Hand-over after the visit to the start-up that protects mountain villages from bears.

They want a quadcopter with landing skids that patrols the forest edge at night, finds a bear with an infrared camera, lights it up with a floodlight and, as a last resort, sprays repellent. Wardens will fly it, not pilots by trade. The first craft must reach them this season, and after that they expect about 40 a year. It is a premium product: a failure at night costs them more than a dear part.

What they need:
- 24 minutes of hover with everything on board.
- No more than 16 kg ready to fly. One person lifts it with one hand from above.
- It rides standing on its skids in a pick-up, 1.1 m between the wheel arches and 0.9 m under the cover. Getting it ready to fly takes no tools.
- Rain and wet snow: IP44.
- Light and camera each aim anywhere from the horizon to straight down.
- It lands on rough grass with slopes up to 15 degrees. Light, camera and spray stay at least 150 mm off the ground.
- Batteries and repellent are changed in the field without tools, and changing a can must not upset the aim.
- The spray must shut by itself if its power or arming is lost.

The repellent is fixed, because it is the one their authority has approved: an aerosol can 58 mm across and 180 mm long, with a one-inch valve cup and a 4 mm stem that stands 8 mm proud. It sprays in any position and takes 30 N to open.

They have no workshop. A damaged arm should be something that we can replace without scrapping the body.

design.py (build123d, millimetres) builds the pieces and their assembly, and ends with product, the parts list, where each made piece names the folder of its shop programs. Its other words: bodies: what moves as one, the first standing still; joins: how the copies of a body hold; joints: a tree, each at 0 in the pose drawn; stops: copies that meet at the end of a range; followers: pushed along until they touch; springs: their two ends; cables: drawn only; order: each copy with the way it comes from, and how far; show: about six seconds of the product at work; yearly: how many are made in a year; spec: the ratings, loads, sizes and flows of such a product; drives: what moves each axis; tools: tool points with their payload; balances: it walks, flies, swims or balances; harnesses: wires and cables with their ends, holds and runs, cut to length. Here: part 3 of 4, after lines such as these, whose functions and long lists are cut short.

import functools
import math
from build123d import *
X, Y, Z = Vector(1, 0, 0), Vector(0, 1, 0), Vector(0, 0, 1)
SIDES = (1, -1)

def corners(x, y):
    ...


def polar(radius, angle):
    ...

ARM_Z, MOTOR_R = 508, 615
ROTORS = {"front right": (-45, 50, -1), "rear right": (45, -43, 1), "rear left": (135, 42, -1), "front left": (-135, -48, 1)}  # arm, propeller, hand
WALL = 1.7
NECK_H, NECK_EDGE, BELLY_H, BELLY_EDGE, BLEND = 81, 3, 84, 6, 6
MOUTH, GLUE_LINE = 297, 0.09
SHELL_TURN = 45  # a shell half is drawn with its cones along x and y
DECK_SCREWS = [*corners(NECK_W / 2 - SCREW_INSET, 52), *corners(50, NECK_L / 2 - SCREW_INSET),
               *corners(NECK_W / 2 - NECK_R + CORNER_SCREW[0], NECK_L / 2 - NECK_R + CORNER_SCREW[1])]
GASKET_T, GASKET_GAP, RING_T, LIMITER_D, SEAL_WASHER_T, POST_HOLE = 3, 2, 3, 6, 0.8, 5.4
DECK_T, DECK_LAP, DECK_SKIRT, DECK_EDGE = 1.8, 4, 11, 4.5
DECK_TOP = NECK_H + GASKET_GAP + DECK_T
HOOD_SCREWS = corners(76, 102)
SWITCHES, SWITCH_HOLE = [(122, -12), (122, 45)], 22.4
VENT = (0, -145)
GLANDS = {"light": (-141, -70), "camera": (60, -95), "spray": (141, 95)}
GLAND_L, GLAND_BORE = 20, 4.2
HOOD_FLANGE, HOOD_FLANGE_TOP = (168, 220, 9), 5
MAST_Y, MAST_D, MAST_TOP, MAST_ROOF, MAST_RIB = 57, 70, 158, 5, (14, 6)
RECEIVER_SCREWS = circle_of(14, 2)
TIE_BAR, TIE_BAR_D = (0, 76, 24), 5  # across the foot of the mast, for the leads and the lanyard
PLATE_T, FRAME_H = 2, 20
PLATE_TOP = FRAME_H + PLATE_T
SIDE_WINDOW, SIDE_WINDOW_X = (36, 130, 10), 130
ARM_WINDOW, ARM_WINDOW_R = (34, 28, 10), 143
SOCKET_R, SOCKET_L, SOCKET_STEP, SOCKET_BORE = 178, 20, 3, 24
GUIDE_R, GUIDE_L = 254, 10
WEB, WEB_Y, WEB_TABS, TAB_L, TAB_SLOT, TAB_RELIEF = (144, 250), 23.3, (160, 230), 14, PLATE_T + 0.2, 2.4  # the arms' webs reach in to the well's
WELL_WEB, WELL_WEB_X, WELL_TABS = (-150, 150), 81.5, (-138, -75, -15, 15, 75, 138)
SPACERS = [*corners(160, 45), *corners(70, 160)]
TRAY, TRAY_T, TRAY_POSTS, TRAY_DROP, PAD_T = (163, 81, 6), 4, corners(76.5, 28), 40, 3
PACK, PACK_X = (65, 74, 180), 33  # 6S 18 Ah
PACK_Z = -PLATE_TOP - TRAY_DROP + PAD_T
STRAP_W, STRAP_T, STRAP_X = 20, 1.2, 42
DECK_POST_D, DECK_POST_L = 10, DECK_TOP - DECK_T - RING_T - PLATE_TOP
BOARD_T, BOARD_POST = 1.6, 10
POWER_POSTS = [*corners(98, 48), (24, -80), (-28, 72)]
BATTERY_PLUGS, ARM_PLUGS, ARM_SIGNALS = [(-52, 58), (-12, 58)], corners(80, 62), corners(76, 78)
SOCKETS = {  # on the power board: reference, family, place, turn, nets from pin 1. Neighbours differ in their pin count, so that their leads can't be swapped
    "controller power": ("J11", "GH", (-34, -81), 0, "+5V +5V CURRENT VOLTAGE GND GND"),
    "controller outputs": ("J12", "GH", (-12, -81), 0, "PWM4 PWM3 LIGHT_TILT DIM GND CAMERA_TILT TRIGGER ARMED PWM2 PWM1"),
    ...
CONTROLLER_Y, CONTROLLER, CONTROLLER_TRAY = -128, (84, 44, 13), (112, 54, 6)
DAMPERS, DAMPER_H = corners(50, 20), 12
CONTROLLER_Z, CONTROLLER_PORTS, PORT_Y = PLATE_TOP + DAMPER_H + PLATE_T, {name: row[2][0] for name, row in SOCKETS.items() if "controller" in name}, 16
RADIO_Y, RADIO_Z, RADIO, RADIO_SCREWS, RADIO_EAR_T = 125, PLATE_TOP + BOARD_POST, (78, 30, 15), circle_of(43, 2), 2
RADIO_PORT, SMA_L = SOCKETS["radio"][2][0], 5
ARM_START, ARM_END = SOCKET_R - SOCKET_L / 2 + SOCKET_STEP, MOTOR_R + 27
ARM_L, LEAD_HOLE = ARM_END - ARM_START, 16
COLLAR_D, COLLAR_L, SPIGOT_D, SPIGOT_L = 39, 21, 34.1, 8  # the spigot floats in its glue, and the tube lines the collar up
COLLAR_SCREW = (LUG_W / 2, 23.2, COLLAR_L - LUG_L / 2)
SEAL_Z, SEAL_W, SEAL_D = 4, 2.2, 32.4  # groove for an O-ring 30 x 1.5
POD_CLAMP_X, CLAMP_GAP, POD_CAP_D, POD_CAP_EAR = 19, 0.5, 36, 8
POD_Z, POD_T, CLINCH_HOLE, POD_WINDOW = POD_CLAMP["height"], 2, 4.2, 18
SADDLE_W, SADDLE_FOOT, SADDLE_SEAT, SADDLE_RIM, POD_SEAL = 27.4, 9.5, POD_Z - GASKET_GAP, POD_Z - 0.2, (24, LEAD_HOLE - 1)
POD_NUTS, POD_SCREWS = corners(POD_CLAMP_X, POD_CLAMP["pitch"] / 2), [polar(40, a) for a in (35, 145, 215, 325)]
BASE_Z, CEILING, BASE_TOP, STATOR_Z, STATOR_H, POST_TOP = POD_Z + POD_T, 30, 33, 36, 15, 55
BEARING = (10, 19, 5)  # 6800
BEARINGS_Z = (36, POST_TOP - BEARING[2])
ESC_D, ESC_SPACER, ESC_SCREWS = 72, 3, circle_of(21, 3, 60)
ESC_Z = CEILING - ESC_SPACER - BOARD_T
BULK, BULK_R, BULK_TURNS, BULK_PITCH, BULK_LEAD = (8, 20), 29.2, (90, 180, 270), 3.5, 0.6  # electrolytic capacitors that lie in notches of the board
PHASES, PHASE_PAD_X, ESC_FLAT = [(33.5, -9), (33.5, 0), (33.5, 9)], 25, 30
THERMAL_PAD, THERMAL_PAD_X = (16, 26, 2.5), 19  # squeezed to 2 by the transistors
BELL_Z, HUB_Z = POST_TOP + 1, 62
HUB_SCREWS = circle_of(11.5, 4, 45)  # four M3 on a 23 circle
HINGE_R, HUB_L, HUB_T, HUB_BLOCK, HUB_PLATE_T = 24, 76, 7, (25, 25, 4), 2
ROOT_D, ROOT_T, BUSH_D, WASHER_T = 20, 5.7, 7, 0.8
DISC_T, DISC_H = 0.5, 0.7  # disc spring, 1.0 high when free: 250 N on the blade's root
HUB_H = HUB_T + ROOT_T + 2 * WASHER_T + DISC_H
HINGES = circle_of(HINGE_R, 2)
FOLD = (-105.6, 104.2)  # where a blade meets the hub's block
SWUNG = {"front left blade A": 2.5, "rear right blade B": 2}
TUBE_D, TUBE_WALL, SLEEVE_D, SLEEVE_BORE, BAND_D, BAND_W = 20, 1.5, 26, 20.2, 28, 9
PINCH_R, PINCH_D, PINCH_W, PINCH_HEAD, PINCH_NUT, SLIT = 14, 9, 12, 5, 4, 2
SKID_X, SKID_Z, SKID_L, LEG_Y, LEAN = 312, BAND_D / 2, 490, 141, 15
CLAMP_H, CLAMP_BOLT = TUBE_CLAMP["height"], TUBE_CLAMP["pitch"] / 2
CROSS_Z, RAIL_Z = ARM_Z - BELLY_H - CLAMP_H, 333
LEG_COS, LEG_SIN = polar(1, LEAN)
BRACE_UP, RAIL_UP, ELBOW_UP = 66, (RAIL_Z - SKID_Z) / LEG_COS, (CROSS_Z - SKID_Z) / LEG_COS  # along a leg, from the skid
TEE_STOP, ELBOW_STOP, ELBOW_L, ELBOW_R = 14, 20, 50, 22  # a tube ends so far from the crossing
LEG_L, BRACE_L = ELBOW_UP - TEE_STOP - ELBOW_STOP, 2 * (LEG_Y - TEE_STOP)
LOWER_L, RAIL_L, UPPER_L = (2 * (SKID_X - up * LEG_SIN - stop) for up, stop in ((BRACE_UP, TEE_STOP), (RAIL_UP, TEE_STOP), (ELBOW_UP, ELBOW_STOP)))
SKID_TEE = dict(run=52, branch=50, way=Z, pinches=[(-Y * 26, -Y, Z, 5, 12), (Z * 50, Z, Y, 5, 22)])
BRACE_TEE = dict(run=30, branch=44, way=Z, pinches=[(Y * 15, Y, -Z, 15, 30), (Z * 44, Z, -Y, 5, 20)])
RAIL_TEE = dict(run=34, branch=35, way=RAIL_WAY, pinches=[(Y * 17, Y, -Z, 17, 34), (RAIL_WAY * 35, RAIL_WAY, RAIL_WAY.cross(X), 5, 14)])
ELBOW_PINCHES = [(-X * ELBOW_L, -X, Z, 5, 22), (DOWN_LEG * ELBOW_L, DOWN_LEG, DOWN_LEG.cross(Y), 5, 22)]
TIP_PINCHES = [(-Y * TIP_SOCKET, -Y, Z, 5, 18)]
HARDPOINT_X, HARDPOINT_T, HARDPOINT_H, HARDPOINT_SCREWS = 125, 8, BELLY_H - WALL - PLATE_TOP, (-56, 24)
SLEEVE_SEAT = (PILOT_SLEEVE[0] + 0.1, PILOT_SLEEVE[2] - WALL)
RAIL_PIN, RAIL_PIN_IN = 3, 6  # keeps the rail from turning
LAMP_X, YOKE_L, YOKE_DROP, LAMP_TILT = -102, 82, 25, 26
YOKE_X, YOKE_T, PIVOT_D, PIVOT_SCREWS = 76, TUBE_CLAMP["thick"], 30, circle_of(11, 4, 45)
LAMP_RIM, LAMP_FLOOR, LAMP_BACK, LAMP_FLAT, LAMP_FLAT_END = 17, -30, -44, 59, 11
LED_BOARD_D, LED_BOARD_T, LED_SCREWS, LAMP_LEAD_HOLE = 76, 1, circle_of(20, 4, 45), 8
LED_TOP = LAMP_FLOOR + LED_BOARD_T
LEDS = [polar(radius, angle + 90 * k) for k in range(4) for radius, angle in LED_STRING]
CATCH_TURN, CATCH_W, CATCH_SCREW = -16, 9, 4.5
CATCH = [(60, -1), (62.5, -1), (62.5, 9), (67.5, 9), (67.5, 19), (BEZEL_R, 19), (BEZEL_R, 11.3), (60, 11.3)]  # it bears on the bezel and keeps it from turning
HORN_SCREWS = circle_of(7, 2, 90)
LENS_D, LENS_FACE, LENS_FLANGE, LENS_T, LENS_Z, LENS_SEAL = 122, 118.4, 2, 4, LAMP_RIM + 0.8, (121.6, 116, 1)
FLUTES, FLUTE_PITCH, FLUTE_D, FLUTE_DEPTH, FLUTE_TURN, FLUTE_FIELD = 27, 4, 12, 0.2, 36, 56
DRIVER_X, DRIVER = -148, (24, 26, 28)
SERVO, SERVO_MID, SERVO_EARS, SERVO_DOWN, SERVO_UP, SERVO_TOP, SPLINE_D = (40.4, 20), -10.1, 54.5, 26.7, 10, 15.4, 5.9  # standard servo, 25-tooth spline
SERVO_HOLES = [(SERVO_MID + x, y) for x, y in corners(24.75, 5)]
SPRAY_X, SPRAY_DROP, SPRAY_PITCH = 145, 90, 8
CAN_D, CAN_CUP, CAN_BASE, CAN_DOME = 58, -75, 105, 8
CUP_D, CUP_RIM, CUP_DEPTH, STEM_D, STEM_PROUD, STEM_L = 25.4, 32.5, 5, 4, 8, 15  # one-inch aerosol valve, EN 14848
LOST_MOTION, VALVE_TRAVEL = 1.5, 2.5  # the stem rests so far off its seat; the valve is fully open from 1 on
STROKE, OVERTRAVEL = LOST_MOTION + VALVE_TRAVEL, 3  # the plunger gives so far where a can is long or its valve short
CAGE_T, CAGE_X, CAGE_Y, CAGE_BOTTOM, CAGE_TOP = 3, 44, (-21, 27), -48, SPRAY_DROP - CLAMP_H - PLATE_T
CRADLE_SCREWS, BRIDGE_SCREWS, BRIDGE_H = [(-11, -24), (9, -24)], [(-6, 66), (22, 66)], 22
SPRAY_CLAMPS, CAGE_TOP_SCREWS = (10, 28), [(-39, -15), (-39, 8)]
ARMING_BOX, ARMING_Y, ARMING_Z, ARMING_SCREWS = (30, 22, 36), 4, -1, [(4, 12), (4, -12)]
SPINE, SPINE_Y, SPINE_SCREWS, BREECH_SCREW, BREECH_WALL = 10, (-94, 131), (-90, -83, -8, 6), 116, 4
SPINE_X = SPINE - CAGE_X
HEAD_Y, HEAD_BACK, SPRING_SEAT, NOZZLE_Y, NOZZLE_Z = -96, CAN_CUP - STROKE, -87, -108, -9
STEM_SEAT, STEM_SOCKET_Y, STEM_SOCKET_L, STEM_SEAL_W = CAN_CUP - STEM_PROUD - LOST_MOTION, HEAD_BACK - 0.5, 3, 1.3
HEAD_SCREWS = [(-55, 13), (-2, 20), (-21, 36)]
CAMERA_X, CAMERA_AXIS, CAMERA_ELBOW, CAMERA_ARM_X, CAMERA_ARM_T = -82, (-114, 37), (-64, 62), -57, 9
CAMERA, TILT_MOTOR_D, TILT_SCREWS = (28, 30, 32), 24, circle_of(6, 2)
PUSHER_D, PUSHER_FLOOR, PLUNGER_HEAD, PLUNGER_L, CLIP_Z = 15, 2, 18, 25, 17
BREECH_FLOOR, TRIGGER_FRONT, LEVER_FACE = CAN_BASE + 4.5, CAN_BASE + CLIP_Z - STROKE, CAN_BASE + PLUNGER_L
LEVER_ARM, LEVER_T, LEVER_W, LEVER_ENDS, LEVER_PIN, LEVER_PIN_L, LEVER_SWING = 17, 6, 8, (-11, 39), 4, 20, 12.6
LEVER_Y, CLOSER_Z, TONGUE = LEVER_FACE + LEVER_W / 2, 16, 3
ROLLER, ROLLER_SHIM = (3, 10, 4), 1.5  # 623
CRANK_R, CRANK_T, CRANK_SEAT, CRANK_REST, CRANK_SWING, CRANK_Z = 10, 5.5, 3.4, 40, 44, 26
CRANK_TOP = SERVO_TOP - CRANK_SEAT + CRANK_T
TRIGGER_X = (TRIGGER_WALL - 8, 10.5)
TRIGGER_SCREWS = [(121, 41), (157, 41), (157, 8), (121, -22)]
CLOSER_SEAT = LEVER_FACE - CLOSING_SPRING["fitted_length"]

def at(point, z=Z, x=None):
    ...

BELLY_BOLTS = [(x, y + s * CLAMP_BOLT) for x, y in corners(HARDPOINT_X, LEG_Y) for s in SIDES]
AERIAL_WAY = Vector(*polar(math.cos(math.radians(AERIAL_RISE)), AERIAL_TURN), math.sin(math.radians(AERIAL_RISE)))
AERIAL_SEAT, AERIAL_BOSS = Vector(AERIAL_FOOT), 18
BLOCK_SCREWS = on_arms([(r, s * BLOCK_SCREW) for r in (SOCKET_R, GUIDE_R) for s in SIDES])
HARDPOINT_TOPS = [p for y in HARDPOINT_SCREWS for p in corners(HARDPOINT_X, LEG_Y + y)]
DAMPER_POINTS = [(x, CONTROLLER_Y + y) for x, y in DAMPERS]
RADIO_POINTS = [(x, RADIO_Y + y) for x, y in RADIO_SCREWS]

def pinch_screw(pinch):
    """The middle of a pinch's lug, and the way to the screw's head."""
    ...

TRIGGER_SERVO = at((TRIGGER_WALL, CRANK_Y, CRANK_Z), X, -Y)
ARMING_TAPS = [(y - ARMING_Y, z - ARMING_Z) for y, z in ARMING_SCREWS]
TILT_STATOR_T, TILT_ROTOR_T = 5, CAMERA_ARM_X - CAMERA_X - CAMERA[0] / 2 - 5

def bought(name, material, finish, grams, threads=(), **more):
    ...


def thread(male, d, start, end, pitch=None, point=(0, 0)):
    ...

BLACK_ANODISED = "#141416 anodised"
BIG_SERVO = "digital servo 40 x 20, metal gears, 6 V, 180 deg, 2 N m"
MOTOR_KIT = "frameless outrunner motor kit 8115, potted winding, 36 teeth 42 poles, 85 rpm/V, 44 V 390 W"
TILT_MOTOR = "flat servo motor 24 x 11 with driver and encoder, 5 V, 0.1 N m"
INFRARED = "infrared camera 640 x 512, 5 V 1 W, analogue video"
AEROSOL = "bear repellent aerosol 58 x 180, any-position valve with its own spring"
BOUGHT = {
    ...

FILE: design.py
    "Battery": bought("high-energy lithium polymer battery 6S 22.2 V 18 Ah with protection board and thermistor", "lithium polymer", "#20306a plastic", 1930),
    "Battery strap": bought("hook-and-loop strap 20 x 400", "fabric", "black fabric", 6),
    "Flight controller": bought("flight controller with inertial units and barometer, 5 V 2 W", "aluminium", "#e07820 plastic", 60),
    "Radio": bought("radio receiver and video link 2.4 GHz, 12 V 4 W", "aluminium", "dark grey paint", 68),
    "Damper": bought("silicone damper 10 x 12, M3 female both ends", "silicone", "#3070c0 rubber", 2, [thread(False, 3, 0, 5), thread(False, 3, DAMPER_H, 7)]),
    "Bulk capacitor": bought("low-impedance electrolytic capacitor 180 uF 63 V, 8 x 20", "aluminium", "black plastic", 1.6),
    "Stator core": bought(MOTOR_KIT, "electrical steel", "steel", 158),
    "Stator winding": bought(MOTOR_KIT, "copper", "copper", 72),
    "Magnet ring": bought(MOTOR_KIT, "neodymium", "nickel", 36),
    "Bell mesh": bought("filter ring of woven mesh 40 x 71, 0.5 mm openings, 0.2 mm wire", "stainless steel 304", "stainless steel", 2),
    "Servo": bought(BIG_SERVO, "pa6, glass-filled", "black plastic", 58.8),
    "Servo output": bought(BIG_SERVO, "brass", "brass", 1.2, [thread(False, 3, SERVO_TOP, SERVO_UP)]),
    "Servo horn": bought("round servo horn, 25 teeth", "aluminium", BLACK_ANODISED, 2),
    "Lamp bush": bought("flanged plastic bush 8 x 10 x 6", "PA6", "light grey plastic", 0.4),
    "Collimator": bought("LED collimator lens 13 x 8, 20 deg, for 3535 packages", "acrylic", "clear", 0.8),
    "Lamp grommet": bought("cable grommet 8 x 3.4", "rubber EPDM", "black rubber", 0.5),
    "Lamp driver": bought("potted constant-current LED driver, 18 to 60 V in, 2 A out at 9 to 15 V, dimmable", "aluminium", BLACK_ANODISED, 35, [thread(False, 4, 0, 6, point=(0, s * CLAMP_BOLT)) for s in SIDES]),
    "Arming switch": bought("sealed electronic arming switch with 3 A fuse, 6 V", "ABS", "black plastic", 22, [thread(False, 3, 0, 7, point=p) for p in ARMING_TAPS]),
    "Spray can": bought(AEROSOL, "aluminium", "#d8241c paint", 380),
    "Valve stem": bought(AEROSOL, "acetal (POM)", "white plastic", 0.3),
    "Tilt stator": bought(TILT_MOTOR, "aluminium", BLACK_ANODISED, 10, [thread(False, 2, 0, 4.5, point=p) for p in TILT_SCREWS]),
    "Tilt rotor": bought(TILT_MOTOR, "aluminium", BLACK_ANODISED, 6, [thread(True, 6, TILT_ROTOR_T, TILT_ROTOR_T + 5)]),
    "Camera": bought(INFRARED, "aluminium", "#3a3a3e paint", 38, [{"male": False, "d": 6, "pitch": 1, "from": [CAMERA[0] / 2, 0, 0], "to": [CAMERA[0] / 2 - 6.5, 0, 0]}]),
    "Camera lens": bought(INFRARED, "germanium", "#8a2a30 plastic", 1),
}


# ---------------------------------------------------------------- Places and order
PLACES, JOINS, BODIES, JOINTS, DRIVES, STOPS, NAMED = {}, [], {"frame": []}, [], [], [], {}
THREADLOCKED = "glue"  # medium threadlocker, which every thread in metal gets; only those that turn are listed
SEALED = "glue"  # a bead of silicone sealant that parts again; the screws carry the load
CLINCHED = "press"  # the sheet flows into the nut's undercut
HEAT_SET = "press"  # a knurled insert, melted in
SPLINED = "press"  # on the 25 teeth of a servo's spline
BODY = Pos(0, 0, ARM_Z)
DECK = BODY * Pos(0, 0, DECK_TOP)
RAIL = Pos(0, -LEG_Y, RAIL_Z)
YOKE = RAIL * Pos(LAMP_X, 0, 0) * Rot(YOKE_DROP, 0, 0) * Pos(0, -YOKE_L, 0)
LAMP = YOKE * Rot(90 + LAMP_TILT - YOKE_DROP, 0, 0)
SPRAY = RAIL * Pos(SPRAY_X, 0, 0) * Rot(-SPRAY_PITCH, 0, 0) * Pos(0, 0, -SPRAY_DROP)
ARMS = {name: BODY * Rot(0, 0, angle) for name, (angle, _, _) in ROTORS.items()}


def point_in(frame, *point):
    return [round(v, 3) for v in (frame * Pos(*point)).position]


def way_in(frame, way):
    return [round(v, 6) for v in (frame * Pos(way)).position - frame.position]


def level(points, z, way=Z):
    return [at((*p, z), way, X) for p in points]


class Bench:
    """A sub-assembly: it places copies in its own frame and notes the steps."""

    def __init__(self, name, frame):
        self.name, self.frame, self.steps, self.copies = name, frame, [], []

    def place(self, piece, places):
        known = PLACES.setdefault(piece, [])
        names = [f"{piece}-{len(known) + k + 1}" for k in range(len(places))]
        known += [self.frame * place for place in places]
        self.copies += names
        return names

    def step(self, names, way, travel):
        self.steps.append({"put": names, "from": way_in(self.frame, way), "travel": travel})

    def route(self, names, *moves):
        """Several straight moves, from the place outward."""
        self.steps.append({"put": names, "path": [way_in(self.frame, move) for move in moves]})

    def put(self, piece, places, way=None, travel=50, join=None):
        """Copies come from way, or each along its own z. join: (the other copy, how)."""
        one = isinstance(places, Location)
        places = [places] if one else places
        names, by_way = self.place(piece, places), {}
        for name, place in zip(names, places):
            by_way.setdefault(tuple(way_in(place, Z) if way is None else way), []).append(name)
            if join:
                JOINS.append([name, *join])
        for own, some in by_way.items():
            self.step(some, Vector(own), travel)
        return names[0] if one else names

    def unit(self, parts, way, travel=50):
        names = [self.place(piece, [place])[0] for piece, place in parts.items()]
        self.step(names, way, travel)
        return names

    def take(self, other, way, travel):
        self.steps.append({"group": other.name, "steps": other.steps})
        self.step(["@" + other.name], way, travel)
        self.copies += other.copies

    def pinch(self, fitting, place, pinches, tubes):
        for pinch, tube in zip(pinches, tubes):
            middle, across = pinch_screw(pinch)
            self.put("Nut M3", place * at(middle - across * PINCH_NUT, -across, pinch[1]), travel=12)
            self.put("Cap screw M3x12", place * at(middle + across * PINCH_HEAD, across), travel=18)
            JOINS.append([fitting, tube, "clamp"])


def hinge(name, on, copies, frame, way=Z, **more):
    BODIES[name] = copies
    JOINTS.append({"name": name, "type": "hinge", "on": on, "moves": name, "at": point_in(frame, 0, 0, 0), "axis": way_in(frame, way), **more})


def slide(name, on, copies, frame, way, travel, stops=()):
    hinge(name, on, copies, frame, way, type="slide", range=[0, travel])
    STOPS.extend({"joint": name, "at": end, "between": pair} for end, pair in zip((0, travel), stops) if pair)

def build_frame():
    bench = Bench("centre frame", BODY)
    turns = [Rot(0, 0, angle) for angle, _, _ in ROTORS.values()]
    NAMED["lower plate"] = bench.put("Lower plate", Pos(0, 0, -PLATE_TOP))
    NAMED["hardpoints"] = bench.put("Hardpoint", [at((x, y, WALL - BELLY_H), X * math.copysign(1, y), Y * math.copysign(1, y)) for x, y in corners(HARDPOINT_X, LEG_Y)], -Z)
    bench.put("Frame spacer", level(TRAY_POSTS, -PLATE_TOP, -Z))
    bench.put("Button screw M3x8", level([*HARDPOINT_TOPS, *TRAY_POSTS], -FRAME_H))
    battery_tray = bench.put("Battery tray", Pos(0, 0, PACK_Z - PAD_T - TRAY_T), -Z)
    bench.put("Button screw M3x10", level(TRAY_POSTS, PACK_Z - PAD_T - TRAY_T, -Z))
    bench.put("Battery pad", Pos(0, 0, PACK_Z - PAD_T), join=(battery_tray, "glue"))
    bench.put("Arm socket", [turn * at((SOCKET_R, 0, 0), X, Y) for turn in turns], Z)
    bench.put("Arm guide", [turn * at((GUIDE_R, 0, 0), X, Y) for turn in turns], Z)
    webs = bench.put("Shear web", [turn * at((0, s * WEB_Y + PLATE_T / 2, 0), -Y, X) for turn in turns for s in SIDES], Z)
    webs += bench.put("Well web", [at((s * WELL_WEB_X - PLATE_T / 2, 0, 0), X, Y) for s in SIDES], Z)
    bench.put("Frame spacer", level(SPACERS, -FRAME_H))
    bench.put("Button screw M3x8", level([*BLOCK_SCREWS, *SPACERS], -PLATE_TOP, -Z), travel=12)
    top = Bench("top plate", BODY)
    NAMED["upper plate"] = top.put("Upper plate", Pos(0, 0, FRAME_H))
    JOINS.extend([copy, NAMED[plate], "glue"] for copy in webs for plate in ("lower plate", "upper plate"))
    top.put("Board standoff", level([*POWER_POSTS, *RADIO_POINTS], PLATE_TOP))
    top.put("Damper", level(DAMPER_POINTS, PLATE_TOP))
    top.put("Button screw M3x6", level([*POWER_POSTS, *DAMPER_POINTS, *RADIO_POINTS], FRAME_H, -Z))
    NAMED["posts"] = top.put("Deck post", level(HOOD_SCREWS, PLATE_TOP))
    top.put("Button screw M4x8", level(HOOD_SCREWS, FRAME_H, -Z))
    bench.take(top, Z, 50)
    bench.put("Button screw M3x8", level([*BLOCK_SCREWS, *SPACERS], PLATE_TOP))
    bench.put("Power board", Pos(0, 0, PLATE_TOP + BOARD_POST))
    bench.put("Button screw M3x6", level(POWER_POSTS, PLATE_TOP + BOARD_POST + BOARD_T))
    NAMED["liner"] = bench.put("Battery liner", Location(), travel=130, join=(battery_tray, "glue"))
    bench.put("Radio", Pos(0, RADIO_Y, RADIO_Z))
    bench.put("Button screw M3x6", level(RADIO_POINTS, RADIO_Z + RADIO_EAR_T))
    controller_tray = bench.put("Controller tray", Pos(0, CONTROLLER_Y, PLATE_TOP + DAMPER_H))
    bench.put("Button screw M3x6", level(DAMPER_POINTS, PLATE_TOP + DAMPER_H + PLATE_T))
    bench.put("Flight controller", Pos(0, CONTROLLER_Y, CONTROLLER_Z), join=(controller_tray, "glue"))  # double-sided foam tape
    return bench


def build_motor(name, frame):
    bench = Bench(f"{name} motor", frame)
    base = bench.put("Motor base", Location())
    inner = []
    for z, way in zip(BEARINGS_Z, (-Z, Z)):
        rings = bench.unit({"Bearing outer ring": Pos(0, 0, z), "Bearing inner ring": Pos(0, 0, z)}, way)
        JOINS.append([rings[0], base, "glue"])
        inner.append(rings[1])
        if way == -Z:
            inner.append(bench.put("Bearing spacer", Pos(0, 0, z + BEARING[2])))
    bench.put("Phase grommet", level(PHASES, BASE_TOP), join=(base, "glue"))
    core, winding = bench.unit({"Stator core": Pos(0, 0, STATOR_Z), "Stator winding": Pos(0, 0, STATOR_Z)}, Z)
    JOINS.append([core, base, "glue"])
    shim = bench.put("Shim", Pos(0, 0, POST_TOP))
    rotor = Bench(f"{name} bell", frame * Rot(0, 0, ROTORS[name][1] - ROTORS[name][0]))
    bell = rotor.put("Motor bell", Location())
    shaft = rotor.put("Motor shaft", Location(), join=(bell, "press"))
    rotor.put("Bell mesh", Location(), -Z, join=(bell, "glue"))
    flux_ring = rotor.put("Flux ring", Location(), -Z, join=(bell, "glue"))
    magnets = rotor.put("Magnet ring", Pos(0, 0, STATOR_Z), -Z, join=(flux_ring, "glue"))
    bench.take(rotor, Z, 50)
    washer = bench.put("Retainer washer", at((0, 0, BEARINGS_Z[0]), -Z))
    screw = bench.put("Button screw M4x8", at((0, 0, BEARINGS_Z[0] - 1), -Z), join=(shaft, THREADLOCKED))
    bench.put("Thermal pad", Pos(THERMAL_PAD_X, 0, CEILING - THERMAL_PAD[2]), -Z, join=(base, "glue"))  # its own tack
    bench.put("Board spacer", level(ESC_SCREWS, CEILING, -Z))
    board = bench.put("Speed controller", Pos(0, 0, ESC_Z), -Z)
    bench.put("Cap screw M2.5x8", level(ESC_SCREWS, ESC_Z, -Z))
    bench.put("Bulk capacitor", [Rot(0, 0, turn) * Pos(BULK_R, 0, ESC_Z - BULK_LEAD / 2) for turn in BULK_TURNS], -Z, join=(board, "solder"))  # and bedded in silicone
    hinge(f"{name} rotor", "frame", [*rotor.copies, *inner, shim, washer, screw], frame)
    DRIVES.append({"joint": f"{name} rotor", "by": [core, magnets], "rated": 1.5, "peak": 2.6, "speed": 3200 * 6, "brake": False})  # hover takes 1.2
    NAMED[name] = dict(board=board, winding=winding)
    return bench


def build_arm(name):
    bench = Bench(f"{name} arm", ARMS[name] * Pos(MOTOR_R, 0, 0))
    bench.take(build_motor(name, bench.frame), Z, 50)
    pod = Bench(f"{name} pod", bench.frame)
    plate = pod.put("Pod plate", Pos(0, 0, POD_Z), join=(bench.copies[0], SEALED))
    pod.put("Clinch nut", level(POD_NUTS, BASE_Z), join=(plate, CLINCHED))
    bench.take(pod, -Z, 30)
    bench.put("Button screw M3x8", level(POD_SCREWS, POD_Z, -Z))
    clamps = bench.put("Pod clamp", [at((s * POD_CLAMP_X, 0, 0), X, Y) for s in SIDES], -Z)
    boom = Bench(f"{name} tube", ARMS[name])
    tube = boom.put("Arm tube", at((ARM_START, 0, 0), X, Z))
    boom.put("Tube plug", at((MOUTH + COLLAR_L + 4, 0, 0), -X), X, ARM_L, (tube, "glue"))
    boom.put("Tube cap", at((ARM_END, 0, 0), -X), X, 30, (tube, "glue"))
    saddle = boom.put("Lead saddle", Pos(MOTOR_R, 0, 0), join=(tube, "glue"))
    boom.put("Pod gasket", Pos(MOTOR_R, 0, SADDLE_SEAT), join=(saddle, "glue"))
    bench.take(boom, -Z, 50)
    clamps += bench.put("Pod cap", [at((s * POD_CLAMP_X, 0, 0), X, -Y) for s in SIDES], -Z)
    last = bench.put("Cap screw M3x30", level(POD_NUTS, -POD_CAP_EAR, -Z))[-1]
    JOINS.extend([clamp, tube, "clamp"] for clamp in clamps)
    NAMED[name].update(tube=tube, last=last)
    return bench


def fit_propeller(main, name):
    arm, turn, hand = ROTORS[name]
    bench = Bench(f"{name} propeller", ARMS[name] * Pos(MOTOR_R, 0, HUB_Z) * Rot(0, 0, turn - arm))
    fixed = [bench.put("Hub", Location())]
    fixed += bench.put("Blade washer", level(HINGES, HUB_T))
    for k, letter in enumerate("AB"):
        swung = SWUNG.get(f"{name} blade {letter}", 0)
        root = Bench(f"{name} blade {letter}", bench.frame * Rot(0, 0, 180 * k) * Pos(HINGE_R, 0, HUB_T + WASHER_T + ROOT_T / 2) * Rot(0, 0, swung))
        piece = root.put("Blade CCW" if hand > 0 else "Blade CW", Location())
        root.put("Blade bush", Location(), join=(piece, "glue"))
        bench.take(root, Z, 30)
        ends = sorted(hand * angle - swung for angle in FOLD)
        hinge(root.name, f"{name} rotor", root.copies, root.frame, range=ends, holds_by=[fixed[1 + k], piece])
        STOPS.extend({"joint": root.name, "at": angle, "between": [piece, fixed[0]]} for angle in ends)
    fixed += bench.put("Blade washer", level(HINGES, HUB_H - DISC_H - WASHER_T))
    fixed += bench.put("Disc spring", level(HINGES, HUB_H - DISC_H))
    fixed.append(bench.put("Hub plate", Pos(0, 0, HUB_H)))
    fixed += bench.put("Blade bolt", level(HINGES, HUB_T), join=(fixed[0], THREADLOCKED))
    main.frame = bench.frame
    main.take(bench, Z, 30)
    rotor = BODIES[f"{name} rotor"]
    rotor += fixed + main.put("Button screw M3x22", level(HUB_SCREWS, HUB_H + HUB_PLATE_T), join=(rotor[0], THREADLOCKED))


def build_gear_side(name, turn):
    """One skid with its legs, in a frame that leans with them. Gives the sockets that the cross tubes enter."""
    bench = Bench(name, Rot(0, 0, turn) * Pos(SKID_X, 0, SKID_Z) * Rot(0, -LEAN, 0))
    upright, front = Rot(0, LEAN, 0), -1 if turn == 0 else 1
    brace = bench.put("Side brace", at((0, -BRACE_L / 2, BRACE_UP), Y))
    middle = Pos(0, 0, BRACE_UP) * upright * at((0, 0, 0), -X, Z)
    cross_tee = bench.put("Brace tee", middle, Y, BRACE_L)
    bench.pinch(cross_tee, middle, BRACE_TEE["pinches"], [brace])
    sockets, feet = [("lower", cross_tee, bench.frame * middle, BRACE_TEE["pinches"][1])], []
    for side in SIDES:
        end = Pos(0, side * LEG_Y, 0)
        place = end * at((0, 0, BRACE_UP), -Y * side, X * side)
        brace_tee = bench.put("Brace tee", place, Y * side)
        leg = bench.put("Leg", end * Pos(0, 0, TEE_STOP), Z, 90)
        bench.pinch(brace_tee, place, BRACE_TEE["pinches"], [leg, brace])
        place = end * Rot(0, 0, 90 + 90 * side)
        feet.append((bench.put("Skid tee", place, -Z), place, leg))
        if side == front:
            place = end * at((0, 0, RAIL_UP), -X, -Y)
            rail_tee = bench.put("Rail tee", place, Z, 100)
            bench.pinch(rail_tee, place, RAIL_TEE["pinches"], [leg])
            sockets.append(("rail", rail_tee, bench.frame * place, RAIL_TEE["pinches"][1]))
        place = end * Pos(0, 0, ELBOW_UP) * upright
        elbow = bench.put("Elbow", place, Z)
        bench.pinch(elbow, place, ELBOW_PINCHES[1:], [leg])
        sockets.append(("front" if side == front else "rear", elbow, bench.frame * place, ELBOW_PINCHES[0]))
    skid = bench.put("Skid", at((0, -SKID_L / 2, 0), Y), Y, SKID_L)
    for foot, place, leg in feet:
        bench.pinch(foot, place, SKID_TEE["pinches"], [skid, leg])
    for side in SIDES:
        place = Rot(0, 0, 90 - 90 * side) * Pos(0, SKID_L / 2, 0) * Rot(0, side * LEAN, 0)
        bench.pinch(bench.put("Skid tip", place, Y * side), place, TIP_PINCHES, [skid])
    return bench, sockets


def build_gear():
    bench = Bench("landing gear", Location())
    (left, left_sockets), (right, right_sockets) = build_gear_side("left side", 180), build_gear_side("right side", 0)
    bench.take(left, -X, 50)
    for key, piece, length, y, z in (("front", "Upper cross tube", UPPER_L, -LEG_Y, CROSS_Z), ("rear", "Upper cross tube", UPPER_L, LEG_Y, CROSS_Z),
                                     ("rail", "Payload rail", RAIL_L, -LEG_Y, RAIL_Z), ("lower", "Lower cross tube", LOWER_L, 0, SKID_Z + BRACE_UP * LEG_COS)):
        NAMED[key] = bench.put(piece, at((-length / 2, y, z), X, Z))
    for key, y in (("front", -LEG_Y), ("rear", LEG_Y)):
        for x in (-HARDPOINT_X, HARDPOINT_X):
            gear_block = bench.put("Gear block", at((x, y, CROSS_Z), -X, -Y), X, UPPER_L, (NAMED[key], "glue"))
            bench.put("Pilot sleeve", level([(x, y + s * CLAMP_BOLT) for s in SIDES], CROSS_Z + CLAMP_H - SLEEVE_SEAT[1]), join=(gear_block, "glue"))
    bench.take(right, X, 50)
    bench.put("Rail pin", [at((s * (RAIL_L / 2 - RAIL_PIN_IN), SLEEVE_D / 2 - LEG_Y, RAIL_Z), -Y) for s in SIDES], join=(NAMED["rail"], "press"))
    for key, fitting, place, pinch in left_sockets + right_sockets:
        bench.pinch(fitting, place, [pinch], [NAMED[key]])
    return bench


def clamp_halves(bench, points, way, tube):
    return bench.put("Tube clamp", [at(p, X, way.cross(X)) for p in points], way, 20, (tube, "clamp"))


def fit_light(main):
    lamp = Bench("lamp", LAMP)
    housing = lamp.put("Lamp housing", Location())
    lamp.put("Lamp grommet", at((0, 0, LAMP_BACK), -Z), join=(housing, "glue"))
    board = lamp.put("LED board", Pos(0, 0, LAMP_FLOOR))  # bedded in thermal paste
    lamp.put("Button screw M3x6", level(LED_SCREWS, LED_TOP))
    lamp.put("Collimator", level(LEDS, LED_TOP), join=(board, "glue"))
    lamp.put("Lamp trunnion", at((LAMP_FLAT, 0, 0), X))
    lamp.put("Nut M6", at((LAMP_FLAT - 3.23, 0, 0), -X, Z))
    horn = lamp.put("Servo horn", at((-LAMP_FLAT, 0, 0), -X, Y))
    lamp.put("Button screw M3x6", [at((-LAMP_FLAT - 2.5, 0, z), -X) for _, z in HORN_SCREWS])
    lamp.put("Lens gasket", Pos(0, 0, LAMP_RIM))
    front = Bench("lamp front", LAMP)
    bezel = front.put("Lamp bezel", Location())
    front.put("Lamp lens", Pos(0, 0, LENS_Z) * Rot(0, 0, FLUTE_TURN), -Z, join=(bezel, "glue"))  # bedded in sealant under the lip
    lamp.take(front, Z, 20)
    catch = Rot(0, 0, CATCH_TURN)
    lamp.put("Bezel catch", catch * Rot(90, 0, 0), Vector(polar(1, CATCH_TURN)))
    lamp.put("Button screw M3x6", catch * at((CATCH[1][0], 0, CATCH_SCREW), X))
    left, right = Bench("servo side", YOKE * at((-YOKE_X, 0, 0), X, Y)), Bench("pivot side", YOKE * at((YOKE_X, 0, 0), -X, Y))
    for side, piece in ((left, "Servo arm"), (right, "Pivot arm")):
        arm = side.put(piece, Location(), join=(NAMED["rail"], "clamp"))
        side.put("Insert", [at((YOKE_L - CLAMP_GAP, s * CLAMP_BOLT, -YOKE_T / 2), X) for s in SIDES], join=(arm, HEAT_SET))
    right.put("Lamp bush", [Location(), at((0, 0, 1 - YOKE_T), -Z)], join=(right.copies[0], "glue"))
    right.put("Pivot ring", Pos(0, 0, -YOKE_T - PLATE_T), -Z)
    right.put("Tapping screw 9.5", level(PIVOT_SCREWS, -YOKE_T - PLATE_T, -Z))
    servo, output = left.unit({"Servo": Rot(0, 0, 180), "Servo output": Location()}, Z)
    left.put("Tapping screw 9.5", [Rot(0, 0, 180) * Pos(*p, 2.5) for p in SERVO_HOLES])
    JOINS.append([horn, output, SPLINED])
    light = Bench("light", YOKE)
    light.take(lamp, Z, 50)
    light.take(left, -X, 30)
    light.take(right, X, 30)
    main.frame = YOKE * Pos(0, YOKE_L, 0)
    main.take(light, -Y, 120)
    clamp_halves(main, [(s * (YOKE_X + YOKE_T / 2), 0, 0) for s in SIDES], Y, NAMED["rail"])
    main.put("Cap screw M4x22", [at((x, CLAMP_H, z), Y) for x, z in corners(YOKE_X + YOKE_T / 2, CLAMP_BOLT)], travel=30)
    hinge("light tilt", "frame", [*lamp.copies, output], LAMP, X, range=[-LAMP_TILT, 90 - LAMP_TILT])
    DRIVES.append({"joint": "light tilt", "by": [servo, output], "rated": 0.66, "peak": 2, "speed": 60, "brake": False})
    main.frame = RAIL * Pos(DRIVER_X, 0, 0)
    clamp_halves(main, [(0, 0, 0)], Z, NAMED["rail"])
    clamp_halves(main, [(0, 0, 0)], -Z, NAMED["rail"])
    main.put("Lamp driver", Pos(0, 0, CLAMP_H), Y)
    main.put("Cap screw M4x35", level([(0, s * CLAMP_BOLT) for s in SIDES], -CLAMP_H, -Z))


def build_trigger():
    bench = Bench("trigger", SPRAY)
    housing = bench.put("Trigger housing", Location())
    servo, output = bench.unit({"Servo": TRIGGER_SERVO, "Servo output": TRIGGER_SERVO}, X, 70)
    bench.put("Tapping screw 9.5", [TRIGGER_SERVO * Pos(*p, 2.5) for p in SERVO_HOLES])
    arm = TRIGGER_SERVO * Pos(0, 0, CRANK_TOP) * Rot(0, 0, 90 + CRANK_REST)
    crank = [output, bench.put("Trigger crank", arm, join=(output, SPLINED)), bench.put("Button screw M3x6", arm)]
    ram = Bench("ram", SPRAY * at((0, CAN_BASE, 0), Y, X))
    pusher = ram.put("Pusher", Location())
    spring = ram.put("Overtravel spring", Pos(0, 0, PUSHER_FLOOR))
    plunger = ram.put("Plunger", Location())
    nut = ram.put("Nut M3", at((0, 0, 0), -Z), join=(plunger, THREADLOCKED))
    bench.take(ram, -Y, 45)
    clip, = bench.place("Circlip", [at((0, CAN_BASE + CLIP_Z, 0), Y, X)])
    bench.route([clip], Y * 9, X * 30)
    JOINS.append([clip, pusher, "snap"])
    bench.route(bench.place("Closing spring", [at((0, CLOSER_SEAT, CLOSER_Z), Y)]), Y * (TRIGGER_FRONT - CLOSER_SEAT + 0.2), X * 30)
    pivot = at((0, LEVER_Y, -LEVER_ARM), X, Y)
    lever, = bench.place("Trigger lever", [pivot])
    bench.route([lever], Y * (TONGUE + 0.2), -Z * 60)
    bench.put("Lever pin", at((TRIGGER_X[1] - LEVER_PIN_L, LEVER_Y, -LEVER_ARM), X))
    wheel = arm * Pos(CRANK_R, 0, ROLLER_SHIM)
    crank.append(bench.put("Roller shim", arm * Pos(CRANK_R, 0, 0)))
    roller, inner = bench.unit({"Roller outer ring": wheel, "Roller inner ring": wheel}, X)
    crank += [inner, bench.put("Button screw M3x10", wheel * Pos(0, 0, ROLLER[2]))]
    bench.put("Trigger cover", at((TRIGGER_X[1], 0, 0), X, Y))
    bench.put("Tapping screw 9.5", [at((TRIGGER_X[1] + PLATE_T, *p), X) for p in TRIGGER_SCREWS])
    hinge("spray trigger", "frame", crank, SPRAY * arm, -Z, range=[0, CRANK_SWING])
    hinge("trigger roller", "spray trigger", [roller], SPRAY * wheel)
    hinge("trigger lever", "frame", [lever], SPRAY * pivot, range=[0, LEVER_SWING])
    STOPS.append({"joint": "trigger lever", "at": 0, "between": [lever, housing]})
    slide("pusher", "frame", [pusher, clip, spring], ram.frame, -Z, STROKE, (None, [clip, housing]))
    slide("overtravel", "pusher", [plunger, nut], ram.frame, -Z, OVERTRAVEL, ([nut, pusher], [plunger, pusher]))
    DRIVES.append({"joint": "spray trigger", "by": [servo, output], "rated": 0.66, "peak": 2, "speed": 375, "brake": False})
    return bench


def build_head():
    bench = Bench("spray head", SPRAY)
    head = bench.put("Spray head", Location())
    bench.put("Nozzle", at((0, NOZZLE_Y, NOZZLE_Z), -Y), join=(head, "glue"))
    gland = Bench("stem gland", SPRAY * at((0, STEM_SOCKET_Y, 0), -Y))
    gland.put("Stem socket", Location(), join=(head, "glue"))
    gland.put("Stem seal", Pos(0, 0, STEM_SOCKET_L - STEM_SEAL_W / 2))
    bench.take(gland, Y, 20)
    bench.put("Small insert", [at((SPINE_X, y, 0), -X) for y in SPINE_SCREWS[:2]], join=(head, HEAT_SET))
    bench.put("Head plate", at((0, HEAD_Y, 0), -Y, X))
    bench.put("Tapping screw 9.5", [at((x, HEAD_Y - PLATE_T, z), -Y) for x, z in HEAD_SCREWS])
    along = Vector(0, *CAMERA_ELBOW) - Vector(0, *CAMERA_AXIS)
    mount, axis = Bench("camera mount", SPRAY), at((CAMERA_ARM_X, *CAMERA_AXIS), X, along)
    mount.put("Camera arm", axis)
    stator, rotor = mount.unit({"Tilt stator": axis * Rot(180, 0, 0), "Tilt rotor": axis * Rot(180, 0, 0) * Pos(0, 0, TILT_STATOR_T)}, -X)
    mount.put("Cap screw M2x8", [axis * Pos(*p, CAMERA_ARM_T - 4) for p in TILT_SCREWS])
    middle = Pos(CAMERA_X, *CAMERA_AXIS)
    camera = mount.unit({"Camera": middle, "Camera lens": middle * at((0, -CAMERA[1] / 2 - 2, 0), -Y)}, -X)
    JOINS.append([camera[0], rotor, THREADLOCKED])
    bench.take(mount, -X, 40)
    bench.put("Cap screw M4x25", at((CAMERA_ARM_X + 2 * CAMERA_ARM_T, *CAMERA_ELBOW), X))
    bench.put("Lock nut M4", at((CAMERA_ARM_X, *CAMERA_ELBOW), -X))
    hinge("camera tilt", "frame", [rotor, *camera], SPRAY * axis, range=[0, 90 + SPRAY_PITCH])
    DRIVES.append({"joint": "camera tilt", "by": [stator, rotor], "rated": 0.04, "peak": 0.1, "speed": 60, "brake": False})
    return bench


def fit_spray(main):
    bench = Bench("spray unit", SPRAY)
    bench.put("Cradle", Location())
    bench.put("Spine", Pos(SPINE_X - SPINE / 2, 0, 0), -X)
    bench.put("Cage side", at((-CAGE_X - CAGE_T, 0, 0), X, Y), -X)
    side = Bench("armed side", SPRAY)
    side.put("Cage side", at((CAGE_X, 0, 0), X, Y))
    side.put("Arming switch", at((CAGE_X + CAGE_T, ARMING_Y, ARMING_Z), X, Y))
    side.put("Button screw M3x8", [at((CAGE_X, *p), -X) for p in ARMING_SCREWS])
    bench.take(side, X, 30)
    bridge = bench.put("Cage bridge", Location(), join=(NAMED["rail"], "clamp"))
    bench.put("Tapping screw 9.5", [at((s * (CAGE_X + CAGE_T), *p), X * s) for s in SIDES for p in CRADLE_SCREWS + BRIDGE_SCREWS])
    bench.put("Button screw M3x10", [at((-CAGE_X - CAGE_T, y, 0), -X) for y in SPINE_SCREWS[2:4]])
    bolts = [(x, SPRAY_DROP + s * CLAMP_BOLT) for x in SPRAY_CLAMPS for s in SIDES]
    bench.put("Insert", [at((x, CLAMP_GAP, z), -Y) for x, z in bolts], join=(bridge, HEAT_SET))
    bench.put("Cage top", Pos(0, 0, CAGE_TOP))
    bench.put("Tapping screw 9.5", level(CAGE_TOP_SCREWS, CAGE_TOP + PLATE_T))
    bench.take(build_head(), -Y, 50)
    bench.put("Button screw M3x16", [at((-CAGE_X, y, 0), -X) for y in SPINE_SCREWS[:2]])
    bench.put("Return spring", at((0, SPRING_SEAT, 0), Y))
    can, stem = bench.unit({"Spray can": at((0, CAN_CUP, 0), Y), "Valve stem": at((0, CAN_CUP - STEM_PROUD, 0), Y)}, Y, 230)
    bench.take(build_trigger(), Y, 50)
    bench.put("Thumb screw", at((-CAGE_X - BREECH_WALL, BREECH_SCREW, 0), -X))  # frees the breech; head, camera and aim stay as they are
    slide("can", "frame", [can], SPRAY, -Y, STROKE, (None, [can, "Spray head-1"]))
    slide("valve", "can", [stem], SPRAY * Pos(0, CAN_CUP, 0), Y, VALVE_TRAVEL)
    main.frame = SPRAY
    main.take(bench, Y, 40)
    clamp_halves(main, [(x, 0, SPRAY_DROP) for x in SPRAY_CLAMPS], -Y, NAMED["rail"])
    main.put("Cap screw M4x22", [at((x, -CLAMP_H, z), -Y) for x, z in bolts])


def build_deck():
    bench = Bench("deck", DECK)
    deck = bench.put("Deck", Location())
    bench.put("Hatch ring", Pos(0, 0, -DECK_T - RING_T), -Z, 30, (deck, "glue"))
    bench.put("Hood gasket", Location(), join=(deck, "glue"))
    for point in SWITCHES:
        bench.unit({"Switch": Pos(*point), "Switch button": Pos(*point)}, Z)
    bench.put("Switch nut", level(SWITCHES, -DECK_T, -Z))
    bench.put("Vent", Pos(*VENT))
    bench.put("Locknut M12", level([VENT], -DECK_T, -Z))
    return bench


def build_hood():
    bench = Bench("hood", DECK)
    bench.put("Hood", Location())
    bench.put("Receiver gasket", Pos(0, MAST_Y, MAST_TOP - GASKET_GAP))
    bench.put("Satellite receiver", Pos(0, MAST_Y, MAST_TOP))
    bench.put("Button screw M3x10", level([(x, MAST_Y + y) for x, y in RECEIVER_SCREWS], MAST_TOP - MAST_ROOF, -Z), travel=MAST_TOP + 10)
    bench.put("Aerial", at(AERIAL_SEAT, AERIAL_WAY), travel=80)
    bench.put("Aerial nut", at(AERIAL_SEAT - AERIAL_WAY * AERIAL_BOSS, -AERIAL_WAY), travel=12)
    return bench


def build_aircraft():
    main = Bench("aircraft", Location())
    main.take(build_gear(), Z, 50)
    fit_light(main)
    fit_spray(main)
    main.frame = BODY
    belly = Bench("belly", BODY)
    lower = belly.put("Lower shell", Rot(180, 0, 0) * Rot(0, 0, -SHELL_TURN))
    NAMED["glands"] = belly.put("Gland", level(GLANDS.values(), -BELLY_H, -Z))
    belly.put("Locknut M12", level(GLANDS.values(), WALL - BELLY_H))
    strips = belly.put("Seam strip", [Rot(0, 0, 90 * k) for k in range(4)], join=(lower, "glue"))
    main.take(belly, Z, 50)
    main.take(build_frame(), Z, 120)
    JOINS.extend([foot, lower, SEALED] for foot in NAMED["hardpoints"])
    under = -BELLY_H - 2 * CLAMP_H - PLATE_T
    NAMED["strips"] = main.put("Belly strip", [Pos(s * HARDPOINT_X, 0, under) for s in SIDES], -Z, 10)
    NAMED["bolted"] = main.put("Cap screw M4x40", level(BELLY_BOLTS, under, -Z), travel=41)[-1]
    cover = Bench("top", BODY)
    upper = cover.put("Upper shell", Rot(0, 0, -SHELL_TURN), join=(lower, "glue"))
    JOINS.extend([strip, upper, "glue"] for strip in strips)
    cover.put("Deck ring", Pos(0, 0, NECK_H - WALL - RING_T), -Z, 100, (upper, "glue"))
    cover.put("Deck gasket", Pos(0, 0, NECK_H), join=(upper, "glue"))
    main.take(cover, Z, 100)
    for name in ROTORS:
        collar = Bench(f"{name} collar", ARMS[name] * at((MOUTH, 0, 0), X, Y))
        ring_copy = collar.put("Collar", Location(), join=(lower, "glue"))
        collar.put("O ring", Pos(0, 0, SEAL_Z + SEAL_W / 2))
        arm = build_arm(name)
        arm.take(collar, -X, MOUTH + COLLAR_L - ARM_START + 10)
        main.frame = collar.frame
        main.take(arm, Z, MOUTH - ARM_START + 10)
        screw = main.put("Collar bolt" if name == "rear right" else "Cap screw M3x12", at(COLLAR_SCREW, X, Z))
        if name == "rear right":
            main.put("Collar lever", at(Vector(COLLAR_SCREW) + X * 6.3, -X, Z), X, join=(screw, "glue"))
        main.frame = ARMS[name]
        NAMED[name]["pin"] = main.put("Cap screw M4x40", Pos(SOCKET_R, 0, FRAME_H), travel=110)
        JOINS.extend([[ring_copy, upper, "glue"], [ring_copy, NAMED[name]["tube"], "clamp"]])
    main.frame = BODY
    main.put("Deck limiter", level(DECK_SCREWS, NECK_H))
    main.take(build_deck(), Z, 50)
    main.put("Sealing washer", level(DECK_SCREWS, DECK_TOP))
    main.put("Button screw M3x10", level(DECK_SCREWS, DECK_TOP + SEAL_WASHER_T))
    packs = main.put("Battery", [Pos(s * PACK_X, 0, PACK_Z) for s in SIDES], travel=PACK[2])
    straps = main.place("Battery strap", [Pos(s * STRAP_X, 0, 0) for s in SIDES])
    main.steps.append({"put": straps, "in_place": "threaded"})
    JOINS.extend([strap, other, "tie"] for strap, pack in zip(straps, packs) for other in (pack, NAMED["liner"]))  # hook and loop
    main.take(build_hood(), Z, 80)
    for (x, y), screw in zip(HOOD_SCREWS, main.place("Thumb screw", level(HOOD_SCREWS, DECK_TOP + HOOD_FLANGE_TOP))):
        main.steps.append({"put": [screw], "path": [[0, 0, 17], [2 * x, 0, 0]]})
    for name in ROTORS:
        fit_propeller(main, name)
    return main.steps


ORDER = build_aircraft()


# Source: +44V from two 6S packs in series, by anti-spark XT90 plugs and a 100 A fuse (44.4 V, 31 A in hover, 93 A for seconds).
# Avionics: fuse 3 A -> VIN (damped and clamped) -> converters for 5.3 V and 12 V. The flight controller (+5V, 0.4 A) has two feeds through diodes: the 5.3 V,
# and a standby converter on the 12 V. Satellite receiver (0.2 A, fuse 0.5 A) and radio (0.4 A, fuse 1 A) hang on one each, ahead of the diodes.
# Drives: cut-off -> VM -> four arms (7.5 A each, 23 A peak, fuses 20 A), lamp driver (0.6 A, fuse 1 A), and fuse 3 A -> converters for 6 V (two servos, fuses 2 A)
# and 5 V (camera, fuse 0.5 A; its motor, fuse 1 A). No rail that leaves the hull feeds the flight controller, and its signals leave through resistors and clamps.
# Rotors: the speed controller in each motor's base, by the arm loom and three phase leads; throttle by PWM and CAN, speed from the back EMF, current limit by a shunt.
# Light tilt and trigger servos, camera motor: drivers and angle sensors inside, by the light, spray and camera looms.
# Switch loom: the power switch enables the avionics; the cut-off closes only through power and stop switch in series, so either kills all seven drives and the lamp.
HARNESSES, AMPS = [], {"+5V": 0.3, "MAST_5V": 0.2, "CAMERA_5V": 0.2, "GIMBAL_5V": 0.4, "+12V": 0.4, "GND": 0.5, "LAMP": 0.6, "TILT_6V": 0.5, "SPRAY_6V": 1}
CUT_LENGTHS = {"Phase": [14], "Arm loom": [62, 480, 90, 55, 62], "Battery lead": [150], "controller": [60], "radio": [70], "Aerial": [120, 260], "Satellite": [150, 250, 95], "Switch loom": [85, 44, 45],
               "Light feed": [120, 85, 70, 70, 105], "Light loom": [55], "Light tilt loom": [145], "Lamp lead": [65, 115, 250, 14], "Camera feed": [115, 140, 15], "Camera loom": [85, 125, 64, 33],
               "Spray feed": [110, 100, 115, 150], "Spray loom": [46, 200, 105, 105]}


def harness(name, after, ends, runs, holds=None, cover=None, **conductors):
    """A run lists ends, holds and the points between them; the free lengths come from CUT_LENGTHS in turn."""
    lengths = iter(next((row for key, row in CUT_LENGTHS.items() if key in name), ()))
    vias = [[item for k, stop in enumerate(run) for item in [stop, *([next(lengths, 0)] if isinstance(stop, str) and k < len(run) - 1 else [])]] for run in runs]
    HARNESSES.append({"name": name, "after": after, "ends": ends, "holds": holds or {}, "runs": [{"via": via, "cover": cover} if cover else via for via in vias], **conductors})


def end_on(copy, by, frame, point, out, row=None, **more):
    return {"on": copy, "by": by, "at": point_in(frame, *point), "out": way_in(frame, out), **({"row": way_in(frame, row)} if row else {}), **more}


def socket(name, **more):
    return {"board": "Power board-1", "ref": SOCKETS[name][0] if name in SOCKETS else name, "out": [0, 0, 1], **more}


def hold(frame, point, along, **by):
    return {**by, "at": point_in(frame, *point), "along": way_in(frame, along)}


def points_in(frame, *points):
    return [point_in(frame, *p) for p in points]


def gland(name):
    return hold(BODY, (*GLANDS[name], 4 - BELLY_H - GLAND_L), -Z, by=NAMED["glands"][list(GLANDS).index(name)])


def window_edge(side, y):
    return hold(BODY, (side * (SIDE_WINDOW_X + SIDE_WINDOW[0] / 2 - 2.3), y, -FRAME_H - 1), -Z, by="glue", on=NAMED["lower plate"])


def colour(net):
    return "black" if net == "GND" else "red" if "V" in net[-1:] or net in ("VM", "PILOT", "LAMP") else {"CANH": "yellow", "CANL": "green"}.get(net, "white")


def pin_to_pin(nets, a, b, size="AWG26", first=1):
    return [[net, f"{a}.{first + k}", f"{b}.{1 + k}", f"{size} {colour(net)}", AMPS.get(net, 0.02)] for k, net in enumerate(nets)]


def nets_of(name):
    return [net for net in SOCKETS[name][4].split() if net != "-"]

def wire_arm(k, name):
    arm, named = ARMS[name], NAMED[name]
    pod, (x, y) = arm * Pos(MOTOR_R, 0, 0), ARM_PLUGS[k]
    for n, (phase, point) in enumerate(zip("UVW", PHASES)):
        harness(f"Phase {phase} {name}", named["board"], {"coil": end_on(named["winding"], "lead", pod, (*point, STATOR_Z - 1.8), -Z), "pad": {"board": named["board"], "ref": f"J{3 + n}", "out": way_in(pod, X)}},
                [["coil", point_in(pod, *point, CEILING), "pad"]], wires=[[phase, "coil.1", "pad.1", "AWG16 PTFE black", 9]])
    harness(f"Arm loom {name}", named["last"],
            {"supply": {"board": named["board"], "ref": "J1", "out": [0, 0, -1], "after": named["board"]}, "throttle": {"board": named["board"], "ref": "J2", "out": [0, 0, -1], "after": named["board"]},
             "power": socket(f"J{3 + k}", after=named["pin"]), "signal": socket(f"J{7 + k}", after=named["pin"])},
            [["supply", point_in(pod, -4, 0, 1), "pod", *points_in(arm, (MOUTH, 0, -4), (SOCKET_R, 7, -2), (ARM_WINDOW_R, 2, 1)), "window", *points_in(BODY, (x * 1.2, y * 1.3, 62), (x * 1.1, y * 1.15, 76)), "power"],
             ["throttle", point_in(pod, -7, 0, 7), "pod"], ["window", point_in(arm, ARM_WINDOW_R - 18, 0, 54), "signal"]],
            {"pod": hold(pod, (-36, 0, -7), -X), "window": hold(arm, (ARM_WINDOW_R - ARM_WINDOW[0] / 2 + 4.4, 0, PLATE_TOP - 1), Z, by="tape", on=NAMED["upper plate"])},
            "braid",  # the signal wires are twisted in pairs under it
            wires=[["GND", "power.1", "supply.1", "AWG14 silicone black", 7.5], [f"ARM{k + 1}>VM", "power.2", "supply.2", "AWG14 silicone red", 7.5],
                   *pin_to_pin([f"PWM{k + 1}>PWM", "GND", "CANH", "CANL"], "signal", "throttle")])


def wire_body():
    for k, (side, plug, nets) in enumerate(zip((-1, 1), BATTERY_PLUGS, (("GND", "LOW"), ("MID", "VBAT")))):
        pack, top = f"Battery-{2 - k}", PACK_Z + PACK[2]
        harness(f"Battery lead {k + 1}", "Battery strap-2", {"pack": end_on(pack, "lead", BODY, (side * 16, 8, top), Z, X, pitch=7), "plug": socket(f"J{k + 1}", keyed="either pack fits either socket")},
                [["pack", *points_in(BODY, ((side * 16 + plug[0]) / 2, 33, top + 28), (*plug, top - 10)), "plug"]],
                wires=[[net, f"pack.{n + 1}", f"plug.{n + 1}", f"8 mm2 silicone {('black', 'red')[n]}", 31] for n, net in enumerate(nets)])
    for name, x in CONTROLLER_PORTS.items():
        nets, top = nets_of(name), CONTROLLER_Z + CONTROLLER[2]
        harness(f"Lead, {name}", "Flight controller-1", {"board": socket(name, keyed="label"), "unit": end_on("Flight controller-1", f"JST GH {len(nets)}", BODY, (x, CONTROLLER_Y + PORT_Y, top), Z, X, keyed="label")},
                [["board", point_in(BODY, x, -96, top + 17), "unit"]], cover="twisted" if "data" in name else None, wires=pin_to_pin(nets, "board", "unit"))
    top = RADIO_Z + RADIO[2]
    harness("Lead, radio", "Flight controller-1", {"board": socket("radio"), "unit": end_on("Radio-1", "JST GH 6", BODY, (RADIO_PORT, RADIO_Y, top), Z, X)},
            [["board", point_in(BODY, RADIO_PORT, 103, top + 16), "unit"]], cover="twisted", wires=pin_to_pin(nets_of("radio"), "board", "unit"))
    # The hood stays plugged in when the packs are changed: its leads have service loops, and it tips back onto the deck on a lanyard that is shorter than they are
    post_x, post_y = HOOD_SCREWS[1][0] - DECK_POST_D / 2, HOOD_SCREWS[1][1]
    coil = [(44 + x, 67 + y, 42 + 2.5 * k) for k, (x, y) in enumerate(polar(17, -90 * k) for k in range(6))]
    harness("Aerial lead", "Flight controller-1", {"radio": end_on("Radio-1", "SMA", BODY, (-RADIO_PORT, RADIO_Y, top + SMA_L), Z),
                                                   "aerial": end_on("Aerial-1", "SMA", DECK, AERIAL_SEAT - AERIAL_WAY * (AERIAL_BOSS + 6), -AERIAL_WAY)},
            [["radio", *points_in(BODY, (-6, 128, 78), (50, 116, 76)), "post", *points_in(BODY, *coil, (16, 60, 62)), "aerial"]],
            {"post": hold(BODY, (post_x - 1.2, post_y, 58), -Z, tie=NAMED["posts"][1])}, cables=[{"kind": "coax", "d": 1.8, "from": "aerial", "to": "radio"}])
    harness("Satellite lead", "Aerial nut-1", {"unit": end_on("Satellite receiver-1", "lead", DECK, (0, MAST_Y, MAST_TOP), -Z, X, pitch=1.1), "board": socket("satellite")},
            [["unit", point_in(DECK, 18, 66, 48), "bar", *points_in(BODY, (-50, 76, 106), (-62, 78, 90), (-44, 80, 78), (-6, 80, 78), (4, 80, 66), (-14, 76, 58), (-52, 82, 44)), "post",
              *points_in(BODY, (-52, 104, 72), (-18, 92, 58)), "board"]],
            {"bar": hold(DECK, Vector(TIE_BAR) - Y * (TIE_BAR_D / 2 + 1.8), -X, tie="Hood-1"), "post": hold(BODY, (1.8 - post_x, post_y, 58), Z, tie=NAMED["posts"][2])},
            "twisted", wires=pin_to_pin(nets_of("satellite"), "board", "unit"))
    ends = {key: end_on(f"Switch-{k + 1}", "lead", DECK, (x - 9, y, -17), -X, Y, pitch=2) for k, (key, (x, y)) in enumerate(zip(("power", "stop"), SWITCHES))}
    harness("Switch loom", "Switch nut-2", {**ends, "board": socket("switches")}, [["board", *points_in(BODY, (92, -10, 58), (78, -4, 50), (80, 16, 44)), "fork", "power"], ["fork", "stop"]],
            {"fork": hold(DECK, (86, 16, -26), Z)}, wires=[*pin_to_pin(nets_of("switches")[:2], "board", "power", "AWG24"), *pin_to_pin(nets_of("switches")[2:], "board", "stop", "AWG24", 3)])


def inline_pair(feed, loom, poles, place, up):
    """The two halves of a sealed M8 pair. With 3 poles it bears 60 V and 4 A, with 4 poles 30 V and 4 A, with 6 poles 30 V and 1.5 A."""
    pair = {"by": f"M8 {poles}", "at": place, "keyed": "reaches only its own mate"}
    return {**pair, "out": list(up), "mates": loom}, {**pair, "out": list(-up), "mates": feed}


def payload_feed(name, side, way, place, up, holds=()):
    """From the power board through the belly to a sealed inline pair. Gives the payload's half of that pair."""
    title, nets = name.capitalize(), nets_of(name)
    outlet, plug = inline_pair(f"{title} feed.pair", f"{title} loom.pair", len(nets), place, up)
    harness(f"{title} feed", NAMED["bolted"], {"board": socket(name, fitted_in_place=True), "pair": outlet},
            [["board", *way, "pair"]], {"edge": window_edge(*side), "gland": gland(name), **dict(holds)}, "sleeve",
            wires=pin_to_pin(nets, "board", "pair", "AWG24 silicone" if name == "spray" else "AWG26 silicone"))
    return plug


def light_feed():
    """Parts under the belly: three poles for the lamp, at the packs' voltage, and four for its 6 V servo. Gives the payload's halves."""
    nets = nets_of("light")
    lamp, lamp_plug = inline_pair("Light feed.lamp", "Light loom.pair", 3, [-166, -56, 384], Y)
    tilt, tilt_plug = inline_pair("Light feed.tilt", "Light tilt loom.pair", 4, [-184, -56, 384], Y)
    harness("Light feed", NAMED["bolted"], {"board": socket("light", fitted_in_place=True), "lamp": lamp, "tilt": tilt},
            [["board", *points_in(BODY, (-114, -32, 58), (-134, -42, 20)), "edge", "gland", [-138, -50, 378], "fork", [-152, 0, 382], "lamp"], ["fork", [-160, 12, 382], "tilt"]],
            {"edge": window_edge(-1, -50), "gland": gland("light"), "fork": hold(Location(), (-136, -24, 378), Y)}, "sleeve",
            wires=[*pin_to_pin(nets[:3], "board", "lamp", "AWG26 silicone"), *pin_to_pin(nets[3:], "board", "tilt", "AWG26 silicone", 4)])
    return lamp_plug, tilt_plug
